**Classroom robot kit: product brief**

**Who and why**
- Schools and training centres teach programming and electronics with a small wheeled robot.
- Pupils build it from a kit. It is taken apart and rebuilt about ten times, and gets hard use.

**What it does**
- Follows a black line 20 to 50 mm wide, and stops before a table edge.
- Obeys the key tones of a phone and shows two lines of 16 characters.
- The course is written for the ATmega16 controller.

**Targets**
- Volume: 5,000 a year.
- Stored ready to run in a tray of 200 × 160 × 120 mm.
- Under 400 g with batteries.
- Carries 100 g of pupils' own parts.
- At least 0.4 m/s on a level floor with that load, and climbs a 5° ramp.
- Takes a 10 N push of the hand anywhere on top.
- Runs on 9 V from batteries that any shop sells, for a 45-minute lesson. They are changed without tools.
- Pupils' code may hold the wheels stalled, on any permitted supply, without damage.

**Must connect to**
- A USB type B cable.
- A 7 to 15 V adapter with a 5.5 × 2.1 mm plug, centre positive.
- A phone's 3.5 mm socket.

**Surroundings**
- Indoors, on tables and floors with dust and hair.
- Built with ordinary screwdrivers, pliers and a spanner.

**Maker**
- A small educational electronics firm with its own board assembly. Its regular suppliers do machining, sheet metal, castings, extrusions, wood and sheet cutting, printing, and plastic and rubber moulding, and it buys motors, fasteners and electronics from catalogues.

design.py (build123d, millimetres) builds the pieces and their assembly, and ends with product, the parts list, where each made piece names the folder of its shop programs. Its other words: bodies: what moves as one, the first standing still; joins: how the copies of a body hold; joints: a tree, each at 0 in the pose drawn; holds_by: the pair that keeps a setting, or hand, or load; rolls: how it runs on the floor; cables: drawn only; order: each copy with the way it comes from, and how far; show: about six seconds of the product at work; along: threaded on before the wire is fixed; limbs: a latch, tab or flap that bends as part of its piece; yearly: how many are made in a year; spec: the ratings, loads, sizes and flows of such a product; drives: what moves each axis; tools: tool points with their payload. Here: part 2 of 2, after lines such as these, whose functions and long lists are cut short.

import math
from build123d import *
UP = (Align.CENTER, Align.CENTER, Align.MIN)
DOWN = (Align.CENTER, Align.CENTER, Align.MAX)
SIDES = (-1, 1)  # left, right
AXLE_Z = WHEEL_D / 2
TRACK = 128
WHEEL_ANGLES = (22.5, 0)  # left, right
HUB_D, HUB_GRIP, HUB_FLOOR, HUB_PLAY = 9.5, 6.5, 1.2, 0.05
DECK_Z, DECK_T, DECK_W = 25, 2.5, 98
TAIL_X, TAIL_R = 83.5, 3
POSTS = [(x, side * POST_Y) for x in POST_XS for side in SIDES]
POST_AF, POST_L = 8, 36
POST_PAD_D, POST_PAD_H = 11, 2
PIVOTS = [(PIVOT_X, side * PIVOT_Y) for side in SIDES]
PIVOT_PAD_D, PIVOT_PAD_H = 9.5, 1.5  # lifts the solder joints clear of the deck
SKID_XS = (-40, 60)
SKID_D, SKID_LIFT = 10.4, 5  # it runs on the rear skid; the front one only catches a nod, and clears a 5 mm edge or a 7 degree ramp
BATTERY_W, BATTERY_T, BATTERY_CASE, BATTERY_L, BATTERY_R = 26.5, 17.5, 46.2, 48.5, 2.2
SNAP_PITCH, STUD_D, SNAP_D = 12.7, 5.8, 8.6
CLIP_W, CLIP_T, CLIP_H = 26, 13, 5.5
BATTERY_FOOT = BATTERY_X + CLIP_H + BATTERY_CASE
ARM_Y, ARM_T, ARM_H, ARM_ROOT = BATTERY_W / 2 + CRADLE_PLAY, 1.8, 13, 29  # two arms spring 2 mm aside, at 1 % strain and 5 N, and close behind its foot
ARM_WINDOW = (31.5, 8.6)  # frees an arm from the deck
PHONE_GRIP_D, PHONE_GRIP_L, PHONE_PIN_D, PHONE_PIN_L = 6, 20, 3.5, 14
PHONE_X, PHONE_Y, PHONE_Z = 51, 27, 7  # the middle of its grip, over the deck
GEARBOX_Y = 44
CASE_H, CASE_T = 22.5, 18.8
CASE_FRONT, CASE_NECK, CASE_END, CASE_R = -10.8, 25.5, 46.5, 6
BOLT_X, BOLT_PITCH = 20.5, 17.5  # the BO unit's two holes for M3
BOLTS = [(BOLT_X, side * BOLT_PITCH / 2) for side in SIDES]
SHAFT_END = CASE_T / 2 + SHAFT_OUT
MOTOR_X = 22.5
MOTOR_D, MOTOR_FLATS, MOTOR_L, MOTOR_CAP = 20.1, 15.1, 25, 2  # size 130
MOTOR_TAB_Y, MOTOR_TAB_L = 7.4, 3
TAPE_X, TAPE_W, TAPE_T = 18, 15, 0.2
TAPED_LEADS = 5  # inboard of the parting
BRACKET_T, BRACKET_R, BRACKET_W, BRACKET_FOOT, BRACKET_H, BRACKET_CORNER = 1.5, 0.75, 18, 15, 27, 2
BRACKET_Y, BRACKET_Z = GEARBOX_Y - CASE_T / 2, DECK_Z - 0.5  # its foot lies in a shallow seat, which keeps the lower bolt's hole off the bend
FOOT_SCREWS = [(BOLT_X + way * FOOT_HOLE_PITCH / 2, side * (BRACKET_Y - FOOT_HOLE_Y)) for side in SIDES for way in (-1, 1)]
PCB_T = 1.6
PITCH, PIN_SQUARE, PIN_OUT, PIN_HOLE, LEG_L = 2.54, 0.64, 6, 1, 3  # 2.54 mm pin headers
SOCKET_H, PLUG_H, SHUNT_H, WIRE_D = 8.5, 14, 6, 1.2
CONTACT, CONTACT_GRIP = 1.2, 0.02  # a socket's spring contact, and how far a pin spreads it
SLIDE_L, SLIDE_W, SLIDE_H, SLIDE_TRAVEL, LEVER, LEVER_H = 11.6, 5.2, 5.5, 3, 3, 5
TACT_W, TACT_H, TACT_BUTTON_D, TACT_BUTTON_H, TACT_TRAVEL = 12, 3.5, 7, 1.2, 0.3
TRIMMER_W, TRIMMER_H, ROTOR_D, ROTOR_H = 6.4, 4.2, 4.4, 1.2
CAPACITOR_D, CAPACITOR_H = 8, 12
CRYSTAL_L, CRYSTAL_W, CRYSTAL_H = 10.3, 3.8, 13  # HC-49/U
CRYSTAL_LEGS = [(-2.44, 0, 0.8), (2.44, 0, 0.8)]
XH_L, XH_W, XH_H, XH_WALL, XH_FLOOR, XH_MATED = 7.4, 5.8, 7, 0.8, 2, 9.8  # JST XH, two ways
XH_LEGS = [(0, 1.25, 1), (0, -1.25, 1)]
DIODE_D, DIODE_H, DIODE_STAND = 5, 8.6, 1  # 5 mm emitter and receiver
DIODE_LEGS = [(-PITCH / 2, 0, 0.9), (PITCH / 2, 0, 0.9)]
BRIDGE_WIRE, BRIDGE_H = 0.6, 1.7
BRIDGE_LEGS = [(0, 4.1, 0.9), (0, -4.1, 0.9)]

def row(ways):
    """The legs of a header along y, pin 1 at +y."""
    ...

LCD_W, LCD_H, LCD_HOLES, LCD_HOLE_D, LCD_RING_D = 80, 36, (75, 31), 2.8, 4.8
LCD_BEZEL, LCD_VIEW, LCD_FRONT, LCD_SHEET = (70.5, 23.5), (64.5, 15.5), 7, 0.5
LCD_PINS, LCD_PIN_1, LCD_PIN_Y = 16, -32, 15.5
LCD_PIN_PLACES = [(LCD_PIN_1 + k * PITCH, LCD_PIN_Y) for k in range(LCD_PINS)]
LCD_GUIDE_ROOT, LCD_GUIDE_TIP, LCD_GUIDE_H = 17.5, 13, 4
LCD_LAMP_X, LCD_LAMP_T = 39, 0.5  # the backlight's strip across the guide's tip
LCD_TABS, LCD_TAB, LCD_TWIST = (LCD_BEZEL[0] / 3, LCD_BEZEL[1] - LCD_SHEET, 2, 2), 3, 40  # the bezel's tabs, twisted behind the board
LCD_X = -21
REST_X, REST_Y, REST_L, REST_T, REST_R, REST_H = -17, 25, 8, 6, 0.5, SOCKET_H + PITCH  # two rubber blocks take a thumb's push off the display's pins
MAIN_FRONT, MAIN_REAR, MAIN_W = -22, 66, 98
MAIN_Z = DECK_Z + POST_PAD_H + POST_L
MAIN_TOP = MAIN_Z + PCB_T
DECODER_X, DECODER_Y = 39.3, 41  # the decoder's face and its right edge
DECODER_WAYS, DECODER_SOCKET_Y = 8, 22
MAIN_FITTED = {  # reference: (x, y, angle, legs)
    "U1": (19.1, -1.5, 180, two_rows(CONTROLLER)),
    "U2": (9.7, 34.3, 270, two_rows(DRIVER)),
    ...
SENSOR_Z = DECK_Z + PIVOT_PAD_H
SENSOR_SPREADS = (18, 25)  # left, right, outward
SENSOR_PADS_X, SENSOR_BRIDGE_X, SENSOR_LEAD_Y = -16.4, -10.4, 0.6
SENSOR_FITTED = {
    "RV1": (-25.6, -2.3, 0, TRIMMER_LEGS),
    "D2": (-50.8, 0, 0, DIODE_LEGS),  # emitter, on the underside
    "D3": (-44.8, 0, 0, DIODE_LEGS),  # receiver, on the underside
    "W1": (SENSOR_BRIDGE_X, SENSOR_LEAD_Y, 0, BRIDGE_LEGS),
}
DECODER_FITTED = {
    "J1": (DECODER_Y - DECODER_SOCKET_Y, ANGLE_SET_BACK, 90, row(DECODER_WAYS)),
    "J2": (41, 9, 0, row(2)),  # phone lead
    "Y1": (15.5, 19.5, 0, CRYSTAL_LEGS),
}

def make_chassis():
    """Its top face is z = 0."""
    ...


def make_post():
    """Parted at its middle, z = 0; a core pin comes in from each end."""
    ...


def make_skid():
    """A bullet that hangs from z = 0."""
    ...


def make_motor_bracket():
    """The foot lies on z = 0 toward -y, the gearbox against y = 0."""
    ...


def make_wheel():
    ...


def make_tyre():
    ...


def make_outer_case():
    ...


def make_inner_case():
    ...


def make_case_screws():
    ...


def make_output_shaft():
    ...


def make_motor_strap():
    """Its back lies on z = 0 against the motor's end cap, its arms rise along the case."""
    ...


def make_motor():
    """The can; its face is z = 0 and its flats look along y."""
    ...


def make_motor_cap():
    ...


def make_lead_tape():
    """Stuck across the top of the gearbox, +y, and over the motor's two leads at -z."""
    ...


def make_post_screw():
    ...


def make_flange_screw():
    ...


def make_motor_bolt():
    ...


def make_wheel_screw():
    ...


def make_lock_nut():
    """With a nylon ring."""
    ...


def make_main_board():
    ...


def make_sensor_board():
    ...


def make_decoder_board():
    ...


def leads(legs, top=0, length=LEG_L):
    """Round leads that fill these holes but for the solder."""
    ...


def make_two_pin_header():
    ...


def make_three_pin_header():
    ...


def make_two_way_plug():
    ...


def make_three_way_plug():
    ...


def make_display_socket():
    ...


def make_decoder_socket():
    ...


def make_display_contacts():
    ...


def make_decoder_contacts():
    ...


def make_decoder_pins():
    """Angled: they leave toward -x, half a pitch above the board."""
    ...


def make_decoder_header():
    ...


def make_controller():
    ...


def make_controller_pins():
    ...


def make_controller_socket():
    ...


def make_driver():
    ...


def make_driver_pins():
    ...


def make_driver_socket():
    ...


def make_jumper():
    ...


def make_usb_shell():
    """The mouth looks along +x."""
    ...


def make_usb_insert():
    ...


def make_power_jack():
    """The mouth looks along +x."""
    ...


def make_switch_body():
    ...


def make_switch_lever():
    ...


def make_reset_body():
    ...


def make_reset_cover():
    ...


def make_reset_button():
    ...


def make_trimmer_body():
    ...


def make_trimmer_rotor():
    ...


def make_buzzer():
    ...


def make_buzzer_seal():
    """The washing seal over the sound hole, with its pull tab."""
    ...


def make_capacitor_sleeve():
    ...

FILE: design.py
def make_capacitor_top():
    with BuildPart() as top:
        with Locations((0, 0, CAPACITOR_H - 1)):
            Cylinder(CAPACITOR_D / 2 - 0.8, 0.9, align=UP)
    return top.part


def make_crystal():
    with BuildPart() as crystal:
        with BuildSketch():
            SlotOverall(CRYSTAL_L, CRYSTAL_W)
        extrude(amount=CRYSTAL_H)
        fillet(crystal.edges().group_by(Axis.Z)[-1], 0.4)
        with BuildSketch():
            SlotOverall(CRYSTAL_L + 0.7, CRYSTAL_W + 0.7)
        extrude(amount=0.6)
        add(leads(CRYSTAL_LEGS))
    return crystal.part


def make_diode():
    """Emitter and receiver have the same case; it stands on its leads."""
    with BuildPart() as diode:
        with Locations((0, 0, DIODE_STAND)):
            Cylinder(DIODE_D / 2, DIODE_H, align=UP)
            fillet(diode.edges().group_by(Axis.Z)[-1], DIODE_D / 2 - 0.1)
            Cylinder(DIODE_D / 2 + 0.4, 1, align=UP)
        add(leads(DIODE_LEGS, DIODE_STAND, PCB_T + 0.8))
    return diode.part


def make_wire_bridge():
    (_, left, _), (_, right, _) = BRIDGE_LEGS
    foot = -PCB_T - 0.8
    with BuildPart() as bridge:
        with BuildLine() as path:
            FilletPolyline((0, left, foot), (0, left, BRIDGE_H), (0, right, BRIDGE_H), (0, right, foot), radius=0.8)
        with BuildSketch(Plane.XY.offset(foot)):
            with Locations((0, left)):
                Circle(BRIDGE_WIRE / 2)
        sweep(path=path.line)
    return bridge.part


def make_battery_socket():
    with BuildPart() as part:
        Box(XH_W, XH_L, XH_H, align=UP)
        with Locations((0, 0, XH_FLOOR)):
            Box(XH_W - 2 * XH_WALL, XH_L - 2 * XH_WALL, XH_H, align=UP, mode=Mode.SUBTRACT)
            with Locations((XH_W / 2, 0)):  # keyway
                Box(2 * XH_WALL, 1.5, XH_H, align=UP, mode=Mode.SUBTRACT)
        add(leads(XH_LEGS))
    return part.part


def make_battery_plug():
    with BuildPart() as part:
        with Locations((0, 0, XH_FLOOR)):
            Box(XH_W - 2 * XH_WALL, XH_L - 2 * XH_WALL + CONTACT_GRIP, XH_MATED - XH_FLOOR, align=UP)
            with Locations((XH_W / 2 - XH_WALL, 0)):  # key
                Box(2 * XH_WALL, 1.3, XH_MATED - XH_FLOOR, align=UP)
        with Locations(*[(x, y, XH_MATED) for x, y, _ in XH_LEGS]):
            Box(1.8, 1.8, 2, align=DOWN, mode=Mode.SUBTRACT)
    return part.part


def make_phone_plug():
    """The lead leaves at z = 0."""
    with BuildPart() as part:
        Cylinder(PHONE_GRIP_D / 2, PHONE_GRIP_L, align=UP)
        Cylinder(PHONE_PIN_D / 2, PHONE_GRIP_L + PHONE_PIN_L, align=UP)
        chamfer(part.edges().group_by(Axis.Z)[-1] + part.edges().group_by(Axis.Z)[0], 0.8)
    return part.part


# Display: its board's face is z = 0

def make_display_board():
    with BuildPart() as board:
        with BuildSketch():
            Rectangle(LCD_W, LCD_H)
            with GridLocations(*LCD_HOLES, 2, 2):
                Circle(LCD_HOLE_D / 2, mode=Mode.SUBTRACT)
            with Locations(*LCD_PIN_PLACES):
                Circle(PIN_HOLE / 2, mode=Mode.SUBTRACT)
            with GridLocations(*LCD_TABS):
                SlotCenterToCenter(LCD_TAB, LCD_SHEET + 0.2, mode=Mode.SUBTRACT)
        extrude(amount=-PCB_T)
    return board.part


def make_display_bezel():
    long, wide = LCD_BEZEL
    with BuildPart() as bezel:
        Box(long, wide, LCD_FRONT, align=UP)
        fillet(bezel.edges().filter_by(Axis.Z) + bezel.edges().group_by(Axis.Z)[-1], 0.7)
        Box(long - 2 * LCD_SHEET, wide - 2 * LCD_SHEET, LCD_FRONT - LCD_SHEET, align=UP, mode=Mode.SUBTRACT)
        with BuildSketch(Plane.XY.offset(LCD_FRONT)):
            RectangleRounded(*LCD_VIEW, 0.6)
        extrude(amount=-LCD_SHEET, mode=Mode.SUBTRACT)
        with BuildSketch(Plane.XY.offset(LCD_FRONT)):  # two beads press on the glass
            with GridLocations(0, (wide + LCD_VIEW[1]) / 2, 1, 2):
                SlotOverall(LCD_VIEW[0], 1)
        extrude(amount=-LCD_SHEET / 2, mode=Mode.SUBTRACT)
        with Locations((long / 2, 0)):  # the light guide comes out here
            Box(2, LCD_GUIDE_ROOT, LCD_GUIDE_H, align=UP, mode=Mode.SUBTRACT)
        with GridLocations(long / 3, wide, 3, 2):  # gaps between the tabs
            Box(long / 3 - 6, 2, 0.7, align=UP, mode=Mode.SUBTRACT)
        with GridLocations(*LCD_TABS):
            Box(LCD_TAB / 2, LCD_SHEET, PCB_T + 0.5, align=DOWN)
            with Locations(Location((0, 0, -PCB_T), (0, 0, LCD_TWIST))):
                Box(LCD_TAB, LCD_SHEET, 1.5, align=DOWN)
    return bezel.part


def make_display_glass():
    with BuildPart() as glass:
        with Locations((0, 0, LCD_GUIDE_H)):
            Box(LCD_BEZEL[0] - 2 * LCD_SHEET, LCD_BEZEL[1] - 2 * LCD_SHEET, LCD_FRONT - LCD_SHEET - LCD_GUIDE_H, align=UP)
    return glass.part


def make_display_light():
    root = LCD_BEZEL[0] / 2
    half = [(LCD_SHEET - root, LCD_GUIDE_ROOT / 2), (root + 1, LCD_GUIDE_ROOT / 2), (LCD_LAMP_X, LCD_GUIDE_TIP / 2)]
    with BuildPart() as guide:
        with BuildSketch():
            Polygon(*[(x, -y) for x, y in half], *half[::-1], align=None)
        extrude(amount=LCD_GUIDE_H)
    return guide.part


def make_display_lamp():
    """The backlight's strip, and its two leads down to the board."""
    with BuildPart() as lamp:
        with Locations((LCD_LAMP_X + LCD_LAMP_T / 2, 0)):
            Box(LCD_LAMP_T, LCD_GUIDE_TIP, LCD_GUIDE_H - 0.3, align=UP)
            with GridLocations(0, PITCH, 1, 2):
                with Locations((LCD_LAMP_T / 2, 0)):
                    Cylinder(0.45, LCD_GUIDE_H - 1, align=UP)
    return lamp.part


def make_display_rings():
    with BuildPart() as rings:
        with BuildSketch():
            with GridLocations(*LCD_HOLES, 2, 2):
                Circle(LCD_RING_D / 2)
                Circle(LCD_HOLE_D / 2, mode=Mode.SUBTRACT)
        extrude(amount=0.1)
    return rings.part


def make_display_pins():
    with BuildPart() as part:
        with Locations(*LCD_PIN_PLACES):
            Cone(1, 0.5, 0.9, align=UP)  # solder
            with Locations((0, 0, LEG_L - PCB_T)):
                Box(PIN_SQUARE, PIN_SQUARE, LEG_L + PITCH + PIN_OUT, align=DOWN)
    return part.part


def make_display_header():
    """The pins' bar, and the two drops of epoxy over the driver chips."""
    with BuildPart() as part:
        with BuildSketch(Plane.XY.offset(-PCB_T)):
            with Locations(*LCD_PIN_PLACES):
                Rectangle(PITCH, PITCH)
                Rectangle(PIN_SQUARE, PIN_SQUARE, mode=Mode.SUBTRACT)
        extrude(amount=-PITCH)
        with Locations(*[(side * LCD_W / 5, -2, -PCB_T) for side in SIDES]):
            Cone(4, 6, 1.2, align=DOWN)
    return part.part


def make_display_rest():
    """Cut from sheet and stood on its edge."""
    with BuildPart() as rest:
        with BuildSketch():
            RectangleRounded(REST_L, REST_H, REST_R)
        extrude(amount=REST_T)
    return rest.part


# Battery: it stands on z = 0

def make_battery():
    with BuildPart() as battery:
        Box(BATTERY_W, BATTERY_T, BATTERY_CASE, align=UP)
        fillet(battery.edges().filter_by(Axis.Z), BATTERY_R)
        chamfer(battery.edges().group_by(Axis.Z)[0] + battery.edges().group_by(Axis.Z)[-1], 0.5)
        with Locations((SNAP_PITCH / 2, 0)):
            Cylinder(STUD_D / 2, BATTERY_L, align=UP)
        with Locations((-SNAP_PITCH / 2, 0)):
            Cylinder(SNAP_D / 2, BATTERY_L, align=UP)
    return battery.part


def make_battery_clip():
    with BuildPart() as clip:
        with BuildSketch(Plane.XY.offset(BATTERY_CASE)):
            RectangleRounded(CLIP_W, CLIP_T, 4)
        extrude(amount=CLIP_H)
        fillet(clip.edges().group_by(Axis.Z)[-1], 1.2)
        for side, diameter in ((1, STUD_D), (-1, SNAP_D)):
            with Locations((side * SNAP_PITCH / 2, 0)):
                Cylinder((diameter - CONTACT_GRIP) / 2, BATTERY_L, align=UP, mode=Mode.SUBTRACT)
    return clip.part


# Places

def seat(fitted, ref, below=False):
    """Where a hand-fitted part stands on its board."""
    x, y, angle, _ = fitted[ref]
    return Location((x, y, 0), (0, 180, angle)) if below else Location((x, y, PCB_T), (0, 0, angle))


FLIP = Location((0, 0, 0), (180, 0, 0))
ON_HEADER = Location((0, 0, PITCH))
GEARBOXES = [Location((0, side * GEARBOX_Y, AXLE_Z), (-90 * side, 0, 0)) for side in SIDES]
IN_NEST = Location(Plane((MOTOR_X, 0, 0), x_dir=(0, 1, 0), z_dir=(-1, 0, 0)))
ON_CAP = Location(Plane((MOTOR_X + MOTOR_L, 0, 0), x_dir=(0, 0, 1), z_dir=(-1, 0, 0)))
OUTPUTS = [box * Location((0, 0, 0), angle) for box, angle in zip(GEARBOXES, WHEEL_ANGLES)]
WHEELS = [shaft * Location((0, 0, TRACK / 2 - GEARBOX_Y)) for shaft in OUTPUTS]
TAPES = [Location((TAPE_X, side * GEARBOX_Y, AXLE_Z), (0, 0, 90 + 90 * side)) * Location((0, 0, 0), (90, 0, 0)) for side in SIDES]
SENSORS = [Location((x, y, SENSOR_Z), (0, 0, -side * spread)) for (x, y), side, spread in zip(PIVOTS, SIDES, SENSOR_SPREADS)]
MAIN = Location((0, 0, MAIN_Z))
DISPLAY = Location((LCD_X, 0, MAIN_TOP + SOCKET_H + PITCH + PCB_T), (0, 0, -90))
DECODER = Location(Plane((DECODER_X + PCB_T, DECODER_Y, MAIN_TOP + SOCKET_H), x_dir=(0, -1, 0), z_dir=(-1, 0, 0)))
BATTERY = Location(Plane((BATTERY_FOOT, 0, DECK_Z + BATTERY_T / 2), x_dir=(0, 1, 0), z_dir=(-1, 0, 0)))
PHONE = Location((PHONE_X + PHONE_GRIP_L / 2, PHONE_Y, DECK_Z + PHONE_Z), (0, -90, 0))
ON_MAIN = {ref: MAIN * seat(MAIN_FITTED, ref, ref == "J9") for ref in MAIN_FITTED}
TWO_PINS = [ON_MAIN["J3"], ON_MAIN["J4"], DECODER * seat(DECODER_FITTED, "J2"), ON_MAIN["J10"], ON_MAIN["J11"]]
THREE_PINS = [ON_MAIN["J5"], ON_MAIN["J6"]]
TRIMMERS = [board * seat(SENSOR_FITTED, "RV1") for board in SENSORS] + [ON_MAIN["RV1"]]
SWITCHES = [ON_MAIN["SW1"], ON_MAIN["SW2"]]

if __name__ == "__main__":
    post, skid, bracket, wheel, tyre = make_post(), make_skid(), make_motor_bracket(), make_wheel(), make_tyre()
    inner_case, outer_case, case_screws, output_shaft = make_inner_case(), make_outer_case(), make_case_screws(), make_output_shaft()
    motor, motor_cap, strap, tape = make_motor(), make_motor_cap(), make_motor_strap(), make_lead_tape()
    post_screw, flange_screw, motor_bolt, wheel_screw = make_post_screw(), make_flange_screw(), make_motor_bolt(), make_wheel_screw()
    sensor_board, diode, bridge, trimmer_body, trimmer_rotor = make_sensor_board(), make_diode(), make_wire_bridge(), make_trimmer_body(), make_trimmer_rotor()
    two_pin_header, three_pin_header, two_way_plug, three_way_plug = make_two_pin_header(), make_three_pin_header(), make_two_way_plug(), make_three_way_plug()
    switch_body, switch_lever, jumper, lock_nut, rest = make_switch_body(), make_switch_lever(), make_jumper(), make_lock_nut(), make_display_rest()
    under = DECK_Z - DECK_T
    assembly = Compound(children=[
        Location((0, 0, DECK_Z)) * make_chassis(),  # Chassis-1
        *[Location((x, y, MAIN_Z - POST_L / 2), (0, 0, 0 if x < 0 else 30)) * post for x, y in POSTS],  # Post
        *[Location((x, y, under + POST_PAD_H)) * FLIP * post_screw for x, y in POSTS],  # Post screw
        *[Location((x, y, MAIN_TOP)) * post_screw for x, y in POSTS],  # Post screw
        *[Location((x, 0, under - drop)) * skid for x, drop in zip(SKID_XS, (0, SKID_LIFT))],  # Skid
        *[Location((x, 0, DECK_Z - drop)) * post_screw for x, drop in zip(SKID_XS, (0, SKID_LIFT))],  # Skid screw
        *[Location((BOLT_X, side * BRACKET_Y, BRACKET_Z), (0, 0, 90 - 90 * side)) * bracket for side in SIDES],  # Motor bracket
        *[Location((x, y, BRACKET_Z + BRACKET_T)) * flange_screw for x, y in FOOT_SCREWS],  # Bracket screw
        *[Location((x, y, under)) * FLIP * lock_nut for x, y in FOOT_SCREWS],  # Lock nut
        *[box * FLIP * inner_case for box in GEARBOXES],  # Inner case
        *[box * outer_case for box in GEARBOXES],  # Outer case
        *[box * case_screws for box in GEARBOXES],  # Case screws
        *[box * IN_NEST * motor for box in GEARBOXES],  # Motor
        *[box * IN_NEST * motor_cap for box in GEARBOXES],  # Motor cap
        *[place * output_shaft for place in OUTPUTS],  # Output shaft
        *[box * ON_CAP * strap for box in GEARBOXES],  # Motor strap
        *[place * tape for place in TAPES],  # Lead tape
        *[box * Location((x, y, -CASE_T / 2 - BRACKET_T)) * FLIP * motor_bolt for box in GEARBOXES for x, y in BOLTS],  # Motor bolt
        *[box * Location((x, y, CASE_T / 2)) * lock_nut for box in GEARBOXES for x, y in BOLTS],  # Lock nut
        *[place * wheel for place in WHEELS],  # Wheel
        *[place * tyre for place in WHEELS],  # Tyre
        *[place * Location((0, 0, SHAFT_END + HUB_FLOOR)) * wheel_screw for place in OUTPUTS],  # Wheel screw
        *[board * sensor_board for board in SENSORS],  # Sensor board
        *[board * seat(SENSOR_FITTED, "D2", True) * diode for board in SENSORS],  # Emitter
        *[board * seat(SENSOR_FITTED, "D3", True) * diode for board in SENSORS],  # Receiver
        *[board * seat(SENSOR_FITTED, "W1") * bridge for board in SENSORS],  # Wire bridge
        *[Location((x, y, SENSOR_Z + PCB_T)) * flange_screw for x, y in PIVOTS],  # Pivot screw
        *[Location((x, y, under + PIVOT_PAD_H)) * FLIP * lock_nut for x, y in PIVOTS],  # Lock nut
        *[place * trimmer_body for place in TRIMMERS],  # Trimmer
        *[place * trimmer_rotor for place in TRIMMERS],  # Trimmer rotor
        MAIN * make_main_board(),  # Main board-1
        ON_MAIN["U1"] * make_controller_socket(),  # Controller socket-1
        ON_MAIN["U1"] * make_controller(),  # Controller-1
        ON_MAIN["U1"] * make_controller_pins(),  # Controller pins-1
        ON_MAIN["U2"] * make_driver_socket(),  # Driver socket-1
        ON_MAIN["U2"] * make_driver(),  # Motor driver-1
        ON_MAIN["U2"] * make_driver_pins(),  # Driver pins-1
        ON_MAIN["J1"] * make_display_socket(),  # Display socket-1
        ON_MAIN["J1"] * make_display_contacts(),  # Display contacts-1
        ON_MAIN["J2"] * make_decoder_socket(),  # Decoder socket-1
        ON_MAIN["J2"] * make_decoder_contacts(),  # Decoder contacts-1
        *[place * two_pin_header for place in TWO_PINS],  # Two-pin header
        *[place * three_pin_header for place in THREE_PINS],  # Three-pin header
        *[place * ON_HEADER * two_way_plug for place in TWO_PINS[:3]],  # Two-way plug
        *[place * ON_HEADER * three_way_plug for place in THREE_PINS],  # Three-way plug
        *[place * ON_HEADER * jumper for place in TWO_PINS[3:]],  # Jumper
        ON_MAIN["J7"] * make_usb_shell(),  # USB socket-1
        ON_MAIN["J7"] * make_usb_insert(),  # USB insert-1
        ON_MAIN["J8"] * make_power_jack(),  # Power jack-1
        ON_MAIN["J9"] * make_battery_socket(),  # Battery socket-1
        ON_MAIN["J9"] * make_battery_plug(),  # Battery plug-1
        *[place * switch_body for place in SWITCHES],  # Slide switch
        *[place * switch_lever for place in SWITCHES],  # Switch lever
        ON_MAIN["SW3"] * make_reset_body(),  # Reset switch-1
        ON_MAIN["SW3"] * make_reset_cover(),  # Reset cover-1
        ON_MAIN["SW3"] * make_reset_button(),  # Reset button-1
        ON_MAIN["BZ1"] * make_buzzer(),  # Buzzer-1
        ON_MAIN["BZ1"] * make_buzzer_seal(),  # Buzzer seal-1
        ON_MAIN["C1"] * make_capacitor_sleeve(),  # Capacitor-1
        ON_MAIN["C1"] * make_capacitor_top(),  # Capacitor top-1
        *[Location((REST_X, side * REST_Y + REST_T / 2, MAIN_TOP + REST_H / 2), (90, 0, 0)) * rest for side in SIDES],  # Display rest
        DISPLAY * make_display_board(),  # Display board-1
        DISPLAY * make_display_bezel(),  # Display bezel-1
        DISPLAY * make_display_glass(),  # Display glass-1
        DISPLAY * make_display_light(),  # Display light guide-1
        DISPLAY * make_display_lamp(),  # Display lamp-1
        DISPLAY * make_display_rings(),  # Display rings-1
        DISPLAY * make_display_pins(),  # Display pins-1
        DISPLAY * make_display_header(),  # Display header-1
        DECODER * make_decoder_board(),  # Decoder board-1
        DECODER * seat(DECODER_FITTED, "J1") * make_decoder_header(),  # Decoder header-1
        DECODER * seat(DECODER_FITTED, "J1") * make_decoder_pins(),  # Decoder pins-1
        DECODER * seat(DECODER_FITTED, "Y1") * make_crystal(),  # Crystal-1
        PHONE * make_phone_plug(),  # Phone plug-1
        BATTERY * make_battery(),  # Battery-1
        BATTERY * make_battery_clip(),  # Battery clip-1
    ])


# Leads. A run is the middle of a flat lead: (point, the way across its wires) from plug or pad to the other end.

def spot(place, x=0, y=0, z=0):
    return tuple((place * Location((x, y, z))).position)


def way_of(place, x=0, y=0, z=0):
    return tuple(Vector(spot(place, x, y, z)) - Vector(spot(place)))


def lead(colours, start, run, end, spacing=WIRE_D + 0.1):
    """Wires side by side; start and end give each wire's own points (body, point, direction)."""
    wires = []
    for k, colour in enumerate(colours):
        off = (k - (len(colours) - 1) / 2) * spacing
        middle = [["frame", tuple(Vector(point) + Vector(across).normalized() * off)] for point, across in run]
        wires.append({"d": WIRE_D, "finish": colour, "through": start[k] + middle + end[k]})
    return wires


def from_plug(place, ways, inward=False):
    """The ends of a plug's wires, in the order of its pins."""
    return [[["frame", spot(place, x, y, PITCH + PLUG_H - 2), way_of(place, z=-1 if inward else 1)]] for x, y, _ in row(ways)]


def from_sensor(k):
    board, body = SENSORS[k], f"{NAMES[k]} sensor"
    return [[[body, spot(board, SENSOR_PADS_X, SENSOR_LEAD_Y + y, PCB_T + WIRE_D / 2), way_of(board, 1)],
             [body, spot(board, SENSOR_BRIDGE_X, SENSOR_LEAD_Y + y * 0.6, PCB_T + WIRE_D / 2 + 0.1), way_of(board, 1)]] for _, y, _ in row(3)]


def to_motor(side):
    """Under the tape, along the gearbox and down to the two tabs."""
    top, tab_x = AXLE_Z + CASE_H / 2 + WIRE_D / 2 + 0.1, MOTOR_X + MOTOR_L + MOTOR_TAB_L
    ends = []
    for k, tab_z in enumerate((AXLE_Z + MOTOR_TAB_Y, AXLE_Z - MOTOR_TAB_Y)):
        y = side * (GEARBOX_Y - TAPED_LEADS + (0.5 - k) * (WIRE_D + 0.1))
        taped = [["frame", (x, y, top), X] for x in (TAPE_X - TAPE_W / 2 - 1, CASE_NECK + 1, CASE_END - 2)]
        upper = [["frame", (tab_x - 0.5, side * (GEARBOX_Y - 1), tab_z + 0.8), (0.2, side, -0.7)]]
        lower = [["frame", (tab_x + 0.5, y, AXLE_Z + 4), BELOW], ["frame", (tab_x - 0.5, side * (GEARBOX_Y - 1), tab_z + 0.8), (0, side, -0.2)]]
        ends.append(taped + (upper, lower)[k])
    return ends[::side]


NAMES = ("left", "right")
X, Y, Z, BELOW = (1, 0, 0), (0, 1, 0), (0, 0, 1), (0, 0, -1)
RED, BROWN, BLACK = "#d8303c plastic", "#8a4a3a plastic", "black plastic"
SENSOR_RUNS = [
    [((-44, -21.5, 34), Y), ((-41.5, -24, 44), Y), ((-38, -28, 56), Y), ((-30, -34, 65.5), Y), ((-21, -37, 67.5), Y), ((-11, -37.5, 69), Y), ((-2, -37.5, 72), Y),
     ((4, -36, 77), Y), ((7.7, -32.6, 85.2), (1, 3, 0)), ((3.5, -27, 91), (1, 2, 0)), ((-0.9, -24, 86), Y)],
    [((-44.5, 22, 34), Y), ((-41, 16, 44), Y), ((-36, 0, 56), (1, 1, 0)), ((-30, -22, 65), (1, 1, 0)), ((-21, -32, 68), Y), ((-11, -33, 69), Y), ((-2, -33, 71), Y),
     ((3, -32.3, 77), Y), ((6.6, -32.6, 84), (1, 3, 0)), ((3.9, -26, 87.8), (1, 1, 0)), ((1.8, -23.7, 84), (1, 4, 0))],
]
MOTOR_RUNS = [
    [((6.5, 46, 85), Y), ((11, 45, 89), Y), ((19, 44.5, 90), Y), ((28, 45, 86), Y), ((39, 45.5, 78), Y), ((47, 39, 76.5), Y), ((54, 28.5, 79.5), (1, 1, 0)), ((60.5, 20.5, 79), (1, 1, 0)),
     ((66.5, 15, 74.5), Y), ((68, 13, 64), Y), ((62, 12.5, 57), Y), ((40, 5, 54), Y), ((12, -14, 54), (-1, 1, 0)), ((1, -29, 52), (-1, 0, 0)), ((3.5, -36, 51), (-1, -1, 0))],
    [((22, 30, 84), Y), ((26, 32.5, 86.5), Y), ((31, 38, 82), (-1, 2, 0)), ((38, 44.5, 74), Y), ((45, 42, 72.5), Y), ((50, 31, 76.5), (1, 1, 0)), ((55, 23.5, 78), (1, 1, 0)), ((61.5, 20, 76), (1, 2, 0)),
     ((66.5, 19.5, 71), Y), ((67.5, 19, 63), Y), ((62, 18, 57), Y), ((40, 19, 54), Y), ((10, 22, 54), Y), ((1, 30, 52), (1, 0, 0)), ((3.5, 36, 51), (1, -1, 0))],
]
PHONE_RUN = [((22.3, -0.2, 82), Z), ((20, -4.5, 81.5), Z), ((24, -8.5, 80.5), Z), ((33, -9, 78), Z), ((44, -5, 76), Z), ((55, 1, 74), Z), ((64, 3, 72), Y), ((69.5, 5, 66), Y), ((68, 9, 56), Y),
             ((66, 20, 49), Y), ((67, 25.5, 40), Y), ((65.5, PHONE_Y, 33.5), Y)]
BATTERY_RUN = [((1, 0, 45), Y), ((8, 0, 47.5), Y), ((20, -2, 46), Y), ((34, 2, 45), Y), ((48, 0.5, 45), Y), ((56.5, 0.5, 48), Y)]  # long enough for the block to come right out at the tail
CLIP_OUT = [[["frame", spot(BATTERY, k * (WIRE_D + 0.1) / 2, -CLIP_T / 2, BATTERY_CASE + CLIP_H / 2), Z]] for k in (-1, 1)]
XH_IN = [[["frame", spot(ON_MAIN["J9"], x, y, XH_MATED - 2), Z]] for x, y, _ in XH_LEGS[::-1]]
PHONE_IN = [[["frame", spot(PHONE, 0, k * (WIRE_D + 0.1) / 2), way_of(PHONE, z=1)]] for k in (-1, 1)]


def copies(name, *numbers):
    return [f"{name}-{n}" for n in numbers]


def made(folder, material, finish, **more):
    return {"folder": folder, "material": material, "finish": finish, **more}


def bought(name, material, finish, grams, **more):
    return {"bought": name, "material": material, "finish": finish, "grams": grams, **more}


def put(names, way, travel):
    return {"put": names, "from": tuple(way), "travel": travel}


def male(d, pitch, length):
    return [{"male": True, "d": d, "pitch": pitch, "from": (0, 0, 0), "to": (0, 0, -length)}]


def drive_steps(n):
    """One gear motor, bolted to its bracket."""
    side, pair = SIDES[n - 1], (2 * n - 1, 2 * n)
    out, inward = (0, side, 0), (0, -side, 0)
    unit = [f"{part}-{n}" for part in ("Inner case", "Outer case", "Case screws", "Output shaft", "Motor", "Motor cap", "Motor strap")]
    return {"group": f"drive {n}", "steps": [
        {"put": unit}, put([f"Lead tape-{n}"], Z, 8),
        put([f"Motor bracket-{n}"], inward, 10), put(copies("Motor bolt", *pair), inward, 30), put(copies("Lock nut", *(4 + k for k in pair)), out, 8)]}


def sensor_steps(n):
    return {"group": f"sensor {n}", "steps": [{"put": [f"Sensor board-{n}"]}, put([f"Wire bridge-{n}"], Z, 8), put([f"Trimmer-{n}", f"Trimmer rotor-{n}"], Z, 8),
                                              put([f"Emitter-{n}"], BELOW, 8), put([f"Receiver-{n}"], BELOW, 8)]}


GEAR_MOTOR = "BO gear motor 1:48, straight, one shaft, brushed DC, 6 V, 150 rpm, stall 0.09 N m at 0.6 A"
LCD = "character LCD module 1602, 16 x 2, 80 x 36, 5 V, with its pin header"
LONG_SOCKET, SHORT_SOCKET = (f"socket strip, {ways} ways, 2.54 mm pitch, 8.5 high" for ways in (LCD_PINS, DECODER_WAYS))
ATMEGA, L293D = "microcontroller ATmega16-16PU, DIP-40, 5 V", "dual H-bridge L293D, DIP-16, 0.6 A a channel"
ANGLED_STRIP = "right-angle pin strip, 8 ways, 2.54 mm pitch"
TRIMMER = "trimmer potentiometer 10k, 6 mm, top adjust"
SLIDE = "slide switch SPDT, 11.6 x 5.2, 3 mm travel, lever 5, 30 V 1.5 A"
TACT = "tactile switch 12 x 12 x 4.7, through-hole, 2.6 N"
USB = "USB-B socket, angled, through-hole"
BUZZER = "magnetic buzzer 12 x 9.5, 5 V 30 mA, self-driven, with washing seal"
CAPACITOR = "electrolytic capacitor 220uF 25V, 8 x 12"
POST_SCREW = bought("washer-head tapping screw 2.9 x 9.5, cross recess", "steel", "nickel", 0.85, threads=male(2.9, -1.3, 9.5))
FLANGE_SCREW = bought("washer-head screw M3 x 10, cross recess", "steel", "nickel", 1, threads=male(3, 0.5, 10))
DISPLAY_PARTS = [f"Display {part}-1" for part in ("board", "bezel", "glass", "light guide", "lamp", "rings", "pins", "header")]
ON_MAIN_BOARD = ["Controller socket-1", "Driver socket-1", "Display contacts-1", "Decoder contacts-1", *copies("Two-pin header", 1, 2, 4, 5), *copies("Three-pin header", 1, 2), "USB socket-1", "Power jack-1", "Battery socket-1",
                 *copies("Slide switch", 1, 2), "Reset switch-1", "Trimmer-3", "Buzzer-1", "Capacitor-1"]
PLUGGED = [*[(f"Two-way plug-{n}", f"Two-pin header-{n}") for n in (1, 2, 3)], *[(f"Three-way plug-{n}", f"Three-pin header-{n}") for n in (1, 2)],
           *[(f"Jumper-{n}", f"Two-pin header-{n + 3}") for n in (1, 2)], ("Controller pins-1", "Controller socket-1"), ("Driver pins-1", "Driver socket-1"),
           ("Display pins-1", "Display contacts-1"), ("Decoder pins-1", "Decoder contacts-1"), ("Battery plug-1", "Battery socket-1"), ("Battery clip-1", "Battery-1")]
SENSOR_RANGES = ((-64.5, 63.8), (-56.8, 66.7))  # between the neighbour and the tyre
DRIVES = list(enumerate(NAMES, 1))

product = {
    "name": "Wheeled robot kit",
    "yearly": 5000,
    "pieces": {
        "Chassis": made("chassis", "ABS", "#d92f3f plastic"),
        "Post": made("post", "ABS", "black plastic"),
        "Skid": made("skid", "acetal (POM)", "#c4242e plastic"),
        "Motor bracket": made("motor_bracket", "steel DC01", "zinc steel"),
        "Wheel": made("wheel", "ABS", "#c0282e plastic"),
        "Tyre": made("tyre", "rubber NR", "black rubber"),
        "Display rest": made("display_rest", "rubber NR", "black rubber"),
        "Main board": made("main_board", "FR4", "#c42430 plastic"),
        "Sensor board": made("sensor_board", "FR4", "#c42430 plastic"),
        "Decoder board": made("decoder_board", "FR4", "#c42430 plastic"),
        "Inner case": bought(GEAR_MOTOR, "ABS", "white plastic", 4.8),
        "Outer case": bought(GEAR_MOTOR, "ABS", "white plastic", 4.8),
        "Case screws": bought(GEAR_MOTOR, "steel", "nickel", 0.6),
        "Output shaft": bought(GEAR_MOTOR, "acetal (POM)", "white plastic", 1.2),
        "Motor": bought(GEAR_MOTOR, "steel", "zinc steel", 16.2),
        "Motor cap": bought(GEAR_MOTOR, "PA6", "white plastic", 0.7),
        "Motor strap": bought(GEAR_MOTOR, "PET", "clear", 0.7, flexible=True),
        "Lead tape": bought("PVC insulating tape, 15 wide", "PVC", "black plastic", 0.3, flexible=True),
        "Wheel screw": {"bought": "TAPPING 1.7x6", "finish": "blackened steel"},
        "Motor bolt": {"bought": "ISO7045 M3x25"},
        "Lock nut": {"bought": "ISO10511 M3"},
        "Post screw": POST_SCREW,
        "Skid screw": POST_SCREW,
        "Bracket screw": FLANGE_SCREW,
        "Pivot screw": FLANGE_SCREW,
        "Emitter": bought("infrared LED 5 mm, 940 nm, 20 mA", "epoxy", "clear", 0.3),
        "Receiver": bought("infrared photodiode 5 mm, 940 nm", "epoxy", "black plastic", 0.3),
        "Wire bridge": bought("wire link 0.6, tinned copper", "copper", "tin", 0.04),
        "Trimmer": bought(TRIMMER, "ceramic", "#f2ead8 plastic", 0.3),
        "Trimmer rotor": bought(TRIMMER, "PA6", "#e8862a plastic", 0.05),
        "Controller": bought(ATMEGA, "epoxy", "#34373b plastic", 5),
        "Controller pins": bought(ATMEGA, "copper", "tin", 0.45),
        "Controller socket": bought("IC socket for DIP-40, 15.24 between the rows", "PBT-GF30", "black plastic", 2.5),
        "Motor driver": bought(L293D, "epoxy", "#34373b plastic", 0.8),
        "Driver pins": bought(L293D, "copper", "tin", 0.18),
        "Driver socket": bought("IC socket for DIP-16, 7.62 between the rows", "PBT-GF30", "black plastic", 0.8),
        "Display socket": bought(LONG_SOCKET, "PBT-GF30", "black plastic", 0.6),
        "Display contacts": bought(LONG_SOCKET, "phosphor bronze", "tin", 0.4),
        "Decoder socket": bought(SHORT_SOCKET, "PBT-GF30", "black plastic", 0.3),
        "Decoder contacts": bought(SHORT_SOCKET, "phosphor bronze", "tin", 0.2),
        "Decoder header": bought(ANGLED_STRIP, "PBT-GF30", "black plastic", 0.2),
        "Decoder pins": bought(ANGLED_STRIP, "brass", "tin", 0.35),
        "Two-pin header": bought("pin header 1x2, 2.54 mm pitch, straight", "PBT-GF30", "black plastic", 0.12),
        "Three-pin header": bought("pin header 1x3, 2.54 mm pitch, straight", "PBT-GF30", "black plastic", 0.18),
        "Two-way plug": bought("crimp plug 1x2, 2.54 mm pitch, 3 A", "PA6", "black plastic", 0.3),
        "Three-way plug": bought("crimp plug 1x3, 2.54 mm pitch, 3 A", "PA6", "black plastic", 0.45),
        "Jumper": bought("jumper shunt, 2.54 mm pitch", "PBT-GF30", "black plastic", 0.1),
        "USB socket": bought(USB, "steel", "nickel", 2.2),
        "USB insert": bought(USB, "PBT-GF30", "white plastic", 1.3),
        "Power jack": bought("DC-005 power jack for a 5.5 x 2.1 plug, with break contact, 24 V 2.5 A", "PBT-GF30", "black plastic", 1.5),
        "Battery socket": bought("JST XH socket, 2 ways, 3 A", "PA6", "white plastic", 0.25),
        "Battery plug": bought("JST XH plug, 2 ways, 3 A", "PA6", "white plastic", 0.2),
        "Slide switch": bought(SLIDE, "steel", "nickel", 0.8),
        "Switch lever": bought(SLIDE, "acetal (POM)", "black plastic", 0.08),
        "Reset switch": bought(TACT, "PA6", "black plastic", 0.7),
        "Reset cover": bought(TACT, "stainless steel", "stainless steel", 0.2),
        "Reset button": bought(TACT, "acetal (POM)", "black plastic", 0.1),
        "Buzzer": bought(BUZZER, "PBT-GF30", "black plastic", 1.6),
        "Buzzer seal": bought(BUZZER, "PET", "white plastic", 0.02),
        "Capacitor": bought(CAPACITOR, "aluminium", "black plastic", 0.9),
        "Capacitor top": bought(CAPACITOR, "aluminium", "aluminium", 0.08),
        "Crystal": bought("quartz crystal 3.579545 MHz, HC-49/U", "steel", "nickel", 1),
        "Phone plug": bought("phone plug 3.5 mm, moulded", "PVC", "black plastic", 2),
        "Display board": bought(LCD, "glass-filled epoxy board", "#3aa578 paint", 8.5),
        "Display bezel": bought(LCD, "steel", "black paint", 6.5),
        "Display glass": bought(LCD, "glass", "#7da577 plastic", 9.5),
        "Display light guide": bought(LCD, "acrylic", "white plastic", 6),
        "Display lamp": bought(LCD, "copper", "tin", 0.15),
        "Display rings": bought(LCD, "copper", "gold", 0.05),
        "Display pins": bought(LCD, "brass", "tin", 0.8),
        "Display header": bought(LCD, "PBT-GF30", "black plastic", 0.7),
        "Battery": bought("9 V alkaline block battery 6LR61, 0.55 Ah", "steel case with cells", "dark grey paint", 46),
        "Battery clip": bought("snap connector with leads, for a 9 V block", "PVC", "black plastic", 2.4),
    },
    "bodies": {
        "frame": ["Chassis-1"],
        **{f"{name} {body}": [f"{piece}-{n}" for piece in pieces] for n, name in DRIVES for body, pieces in (
            ("wheel", ("Output shaft", "Wheel", "Tyre", "Wheel screw")), ("sensor", ("Sensor board", "Emitter", "Receiver", "Wire bridge", "Trimmer")), ("threshold", ("Trimmer rotor",)))},
        "contrast": ["Trimmer rotor-3"], "power switch": ["Switch lever-1"], "usb switch": ["Switch lever-2"], "reset": ["Reset button-1"],
    },
    "joins": [
        *[[f"{a}-{n}", f"{b}-{n}", how] for n, _ in DRIVES for a, b, how in (
            ("Tyre", "Wheel", "press"),  # stretched over the rim's ridge
            ("Lead tape", "Outer case", "glue"), ("Emitter", "Sensor board", "solder"), ("Receiver", "Sensor board", "solder"), ("Wire bridge", "Sensor board", "solder"), ("Trimmer", "Sensor board", "solder"))],
        *[[part, "Main board-1", "solder"] for part in ON_MAIN_BOARD],
        *[[part, "Decoder board-1", "solder"] for part in ("Decoder pins-1", "Crystal-1", "Two-pin header-3")],
        *[[rest, "Main board-1", "glue"] for rest in copies("Display rest", 1, 2)],
        *[[plug, socket, "press"] for plug, socket in PLUGGED],  # spring contacts hold them, and a hand pulls them off again
        ["Display pins-1", "Display board-1", "solder"], ["Display lamp-1", "Display board-1", "solder"],
        ["Display rings-1", "Display board-1", "glue"],
        ["Display light guide-1", "Display board-1", "glue"],
        ["Buzzer seal-1", "Buzzer-1", "glue"],  # self-adhesive, and pulled off before use
        ["Battery-1", "Chassis-1", "snap"], ["Phone plug-1", "Chassis-1", "snap"],
    ],
    "joints": [
        *[{"name": f"{name} wheel", "type": "hinge", "on": "frame", "moves": f"{name} wheel", "at": spot(GEARBOXES[n - 1]), "axis": (0, -1, 0)} for n, name in DRIVES],
        *[{"name": f"{name} sensor", "type": "hinge", "on": "frame", "moves": f"{name} sensor", "at": spot(SENSORS[n - 1]), "axis": Z, "range": SENSOR_RANGES[n - 1],
           "holds_by": [f"Sensor board-{n}", "Chassis-1"]} for n, name in DRIVES],
        *[{"name": name, "type": "hinge", "on": on, "moves": name, "at": spot(TRIMMERS[n - 1], z=TRIMMER_H), "axis": Z, "range": (-105, 105), "holds_by": [f"Trimmer rotor-{n}", f"Trimmer-{n}"]}
          for n, name, on in ((1, "left threshold", "left sensor"), (2, "right threshold", "right sensor"), (3, "contrast", "frame"))],
        *[{"name": name, "type": "slide", "on": "frame", "moves": name, "at": spot(SWITCHES[n - 1], z=SLIDE_H), "axis": Y, "range": (0, SLIDE_TRAVEL), "holds_by": [f"Switch lever-{n}", f"Slide switch-{n}"]}
          for n, name in ((1, "power switch"), (2, "usb switch"))],
        {"name": "reset", "type": "slide", "on": "frame", "moves": "reset", "at": spot(ON_MAIN["SW3"], z=TACT_H), "axis": BELOW, "range": (0, TACT_TRAVEL),
         "holds_by": ["Reset button-1", "Reset switch-1"]},  # the switch's own dome springs it back
    ],

    # The battery's two arms
    "limbs": [{"name": f"{name} catch", "of": "Chassis-1", "box": [(ARM_ROOT, side * ARM_Y - 4, 0), (ARM_ROOT + ARM_WINDOW[0], side * ARM_Y + 4, ARM_H)],
               "at": (ARM_ROOT, side * (ARM_Y + ARM_T / 2), 0), "axis": (0, 0, side), "range": (0, 5)} for name, side in zip(NAMES, SIDES)],
    "drives": [{"joint": f"{name} wheel", "by": [f"Outer case-{n}", f"Output shaft-{n}"], "rated": 0.03, "peak": 0.08, "speed": 900} for n, name in DRIVES],
    "rolls": {"along": (-1, 0, 0), "wheels": [[f"{name} wheel", f"Tyre-{n}"] for n, name in DRIVES]},
    "tools": [{"on": "Chassis-1", "at": ((MAIN_REAR + TAIL_X) / 2, 0, DECK_Z), "payload_kg": 0.1}],
    # Supply: 9 V from the block (or 7 to 15 V at the jack), 0.5 A running and 1.4 A at most, through fuse F1, diode D10 and power switch SW1, which is the stop.
    # Motor rail VM: 8 V, 2 A from the step-down converter U4 on any higher supply. The driver drops 2 V of it, so no program can give the motors more than 6 V.
    # Logic rail: 5 V, 0.2 A from the low-drop regulator U3 (or from USB through SW2), for the controller, display, decoder, buzzer, LEDs and sensors.
    # U3 is fed from VM through D14, and burns 0.6 W; when a start pulls a used block down, U5 holds its input at 6 V, and under 4.5 V U6 cuts the motors.
    # Left and right motor: the two bridges of the L293D, 0.6 A each, through the resettable fuses F2 and F3 (0.35 A hold; 0.5 A trips them beside a stalled driver), by the brown and black leads from J3 and J4.
    # Left and right sensor: 5 V, signal and ground by the red, brown and black leads from J5 and J6, to PA0 and PA1.
    # Decoder: socket J2, to PA3 to PA7; its tones come by the phone lead. There are no brakes, encoders or fans.
    "cables": [
        *[wire for k in (0, 1) for wire in lead((RED, BROWN, BLACK), from_sensor(k)[::-1], SENSOR_RUNS[k], from_plug(THREE_PINS[k], 3, True)[::-1])],
        *[wire for k in (0, 1) for wire in lead((BROWN, BLACK), from_plug(TWO_PINS[k], 2)[::-1], MOTOR_RUNS[k], to_motor(SIDES[k]))],
        *lead((BLACK, BROWN), from_plug(TWO_PINS[2], 2)[::-1], PHONE_RUN, PHONE_IN),
        *lead((BLACK, RED), CLIP_OUT, BATTERY_RUN, XH_IN),
    ],
    "order": [
        drive_steps(1), drive_steps(2), sensor_steps(1), sensor_steps(2),
        {"group": "decoder", "steps": [{"put": ["Decoder board-1"]}, put(["Decoder header-1", "Decoder pins-1"], (-1, 0, 0), 8), put(["Two-pin header-3", "Crystal-1"], (-1, 0, 0), 8)]},
        {"group": "main board", "steps": [
            {"put": ["Main board-1"]}, put(["Controller socket-1", "Driver socket-1"], Z, 8), put(["Reset switch-1", "Reset cover-1", "Reset button-1"], Z, 8), put(["Trimmer-3", "Trimmer rotor-3"], Z, 8),
            put(["Two-pin header-5", "Three-pin header-2"], Z, 15), put([*copies("Two-pin header", 1, 2, 4), "Three-pin header-1", "Power jack-1"], Z, 15),
            *[put([f"{module} socket-1", f"{module} contacts-1"], Z, 15) for module in ("Display", "Decoder")],
            *[put([f"Slide switch-{n}", f"Switch lever-{n}"], Z, 15) for n in (1, 2)], put(["USB socket-1", "USB insert-1"], Z, 15), put(["Buzzer-1", "Buzzer seal-1"], Z, 15),
            put(["Capacitor-1", "Capacitor top-1"], Z, 15), put(["Battery socket-1"], BELOW, 8), put(["Jumper-1"], Z, 10), put(["Jumper-2"], Z, 10), put(copies("Display rest", 1, 2), Z, 10),
            put(["Controller-1", "Controller pins-1"], Z, 10), put(["Motor driver-1", "Driver pins-1"], Z, 10)]},
        {"put": ["Chassis-1"]},
        put(["@drive 1"], Z, 30), put(["@drive 2"], Z, 30), put(copies("Bracket screw", 1, 2, 3, 4), Z, 35), put(copies("Lock nut", 1, 2, 3, 4), BELOW, 8),
        put(copies("Skid", 1, 2), BELOW, 10), put(copies("Skid screw", 1, 2), Z, 15),
        put(copies("Post", 1, 2, 3, 4), Z, 30), put(copies("Post screw", 1, 2, 3, 4), BELOW, 15),
        put(["@sensor 1"], Z, 10), put(["@sensor 2"], Z, 10), put(copies("Pivot screw", 1, 2), Z, 12), put(copies("Lock nut", 9, 10), BELOW, 10),
        put(["Phone plug-1"], Z, 30), put(["@main board"], Z, 20), put(copies("Post screw", 5, 6, 7, 8), Z, 25),
        {"put": ["Battery plug-1"], "path": [(0, 0, -6), (30, 0, 0)]},
        put(DISPLAY_PARTS, Z, 15), put(["@decoder"], Z, 15), *[put([f"Two-way plug-{n}", f"Three-way plug-{n}"], Z, 25) for n in (1, 2)], put(["Two-way plug-3"], (-1, 0, 0), 8),
        *[step for n, side in enumerate(SIDES, 1) for step in (
            {"group": f"wheel {n}", "steps": [{"put": [f"Wheel-{n}"]}, put([f"Tyre-{n}"], (0, side, 0), 12)]}, put([f"@wheel {n}"], (0, side, 0), 15), put([f"Wheel screw-{n}"], (0, side, 0), 12))],
        {"group": "battery", "steps": [{"put": ["Battery-1"]}, put(["Battery clip-1"], (-1, 0, 0), 8)]}, put(["@battery"], X, 90),
    ],
    "show": [
        {"move": {"power switch": SLIDE_TRAVEL}, "seconds": 0.4}, {"light": True, "seconds": 0.4},
        {"move": {"left sensor": -12, "right sensor": 19}, "seconds": 0.8},
        {"move": {"roll": 250}, "seconds": 2}, {"move": {"roll": 0}, "seconds": 2},
        {"move": {"left sensor": 0, "right sensor": 0}, "seconds": 0.8},
    ],
    "spec": {"size": (178, 135, 101), "grams": 325, "volts": 9},
}
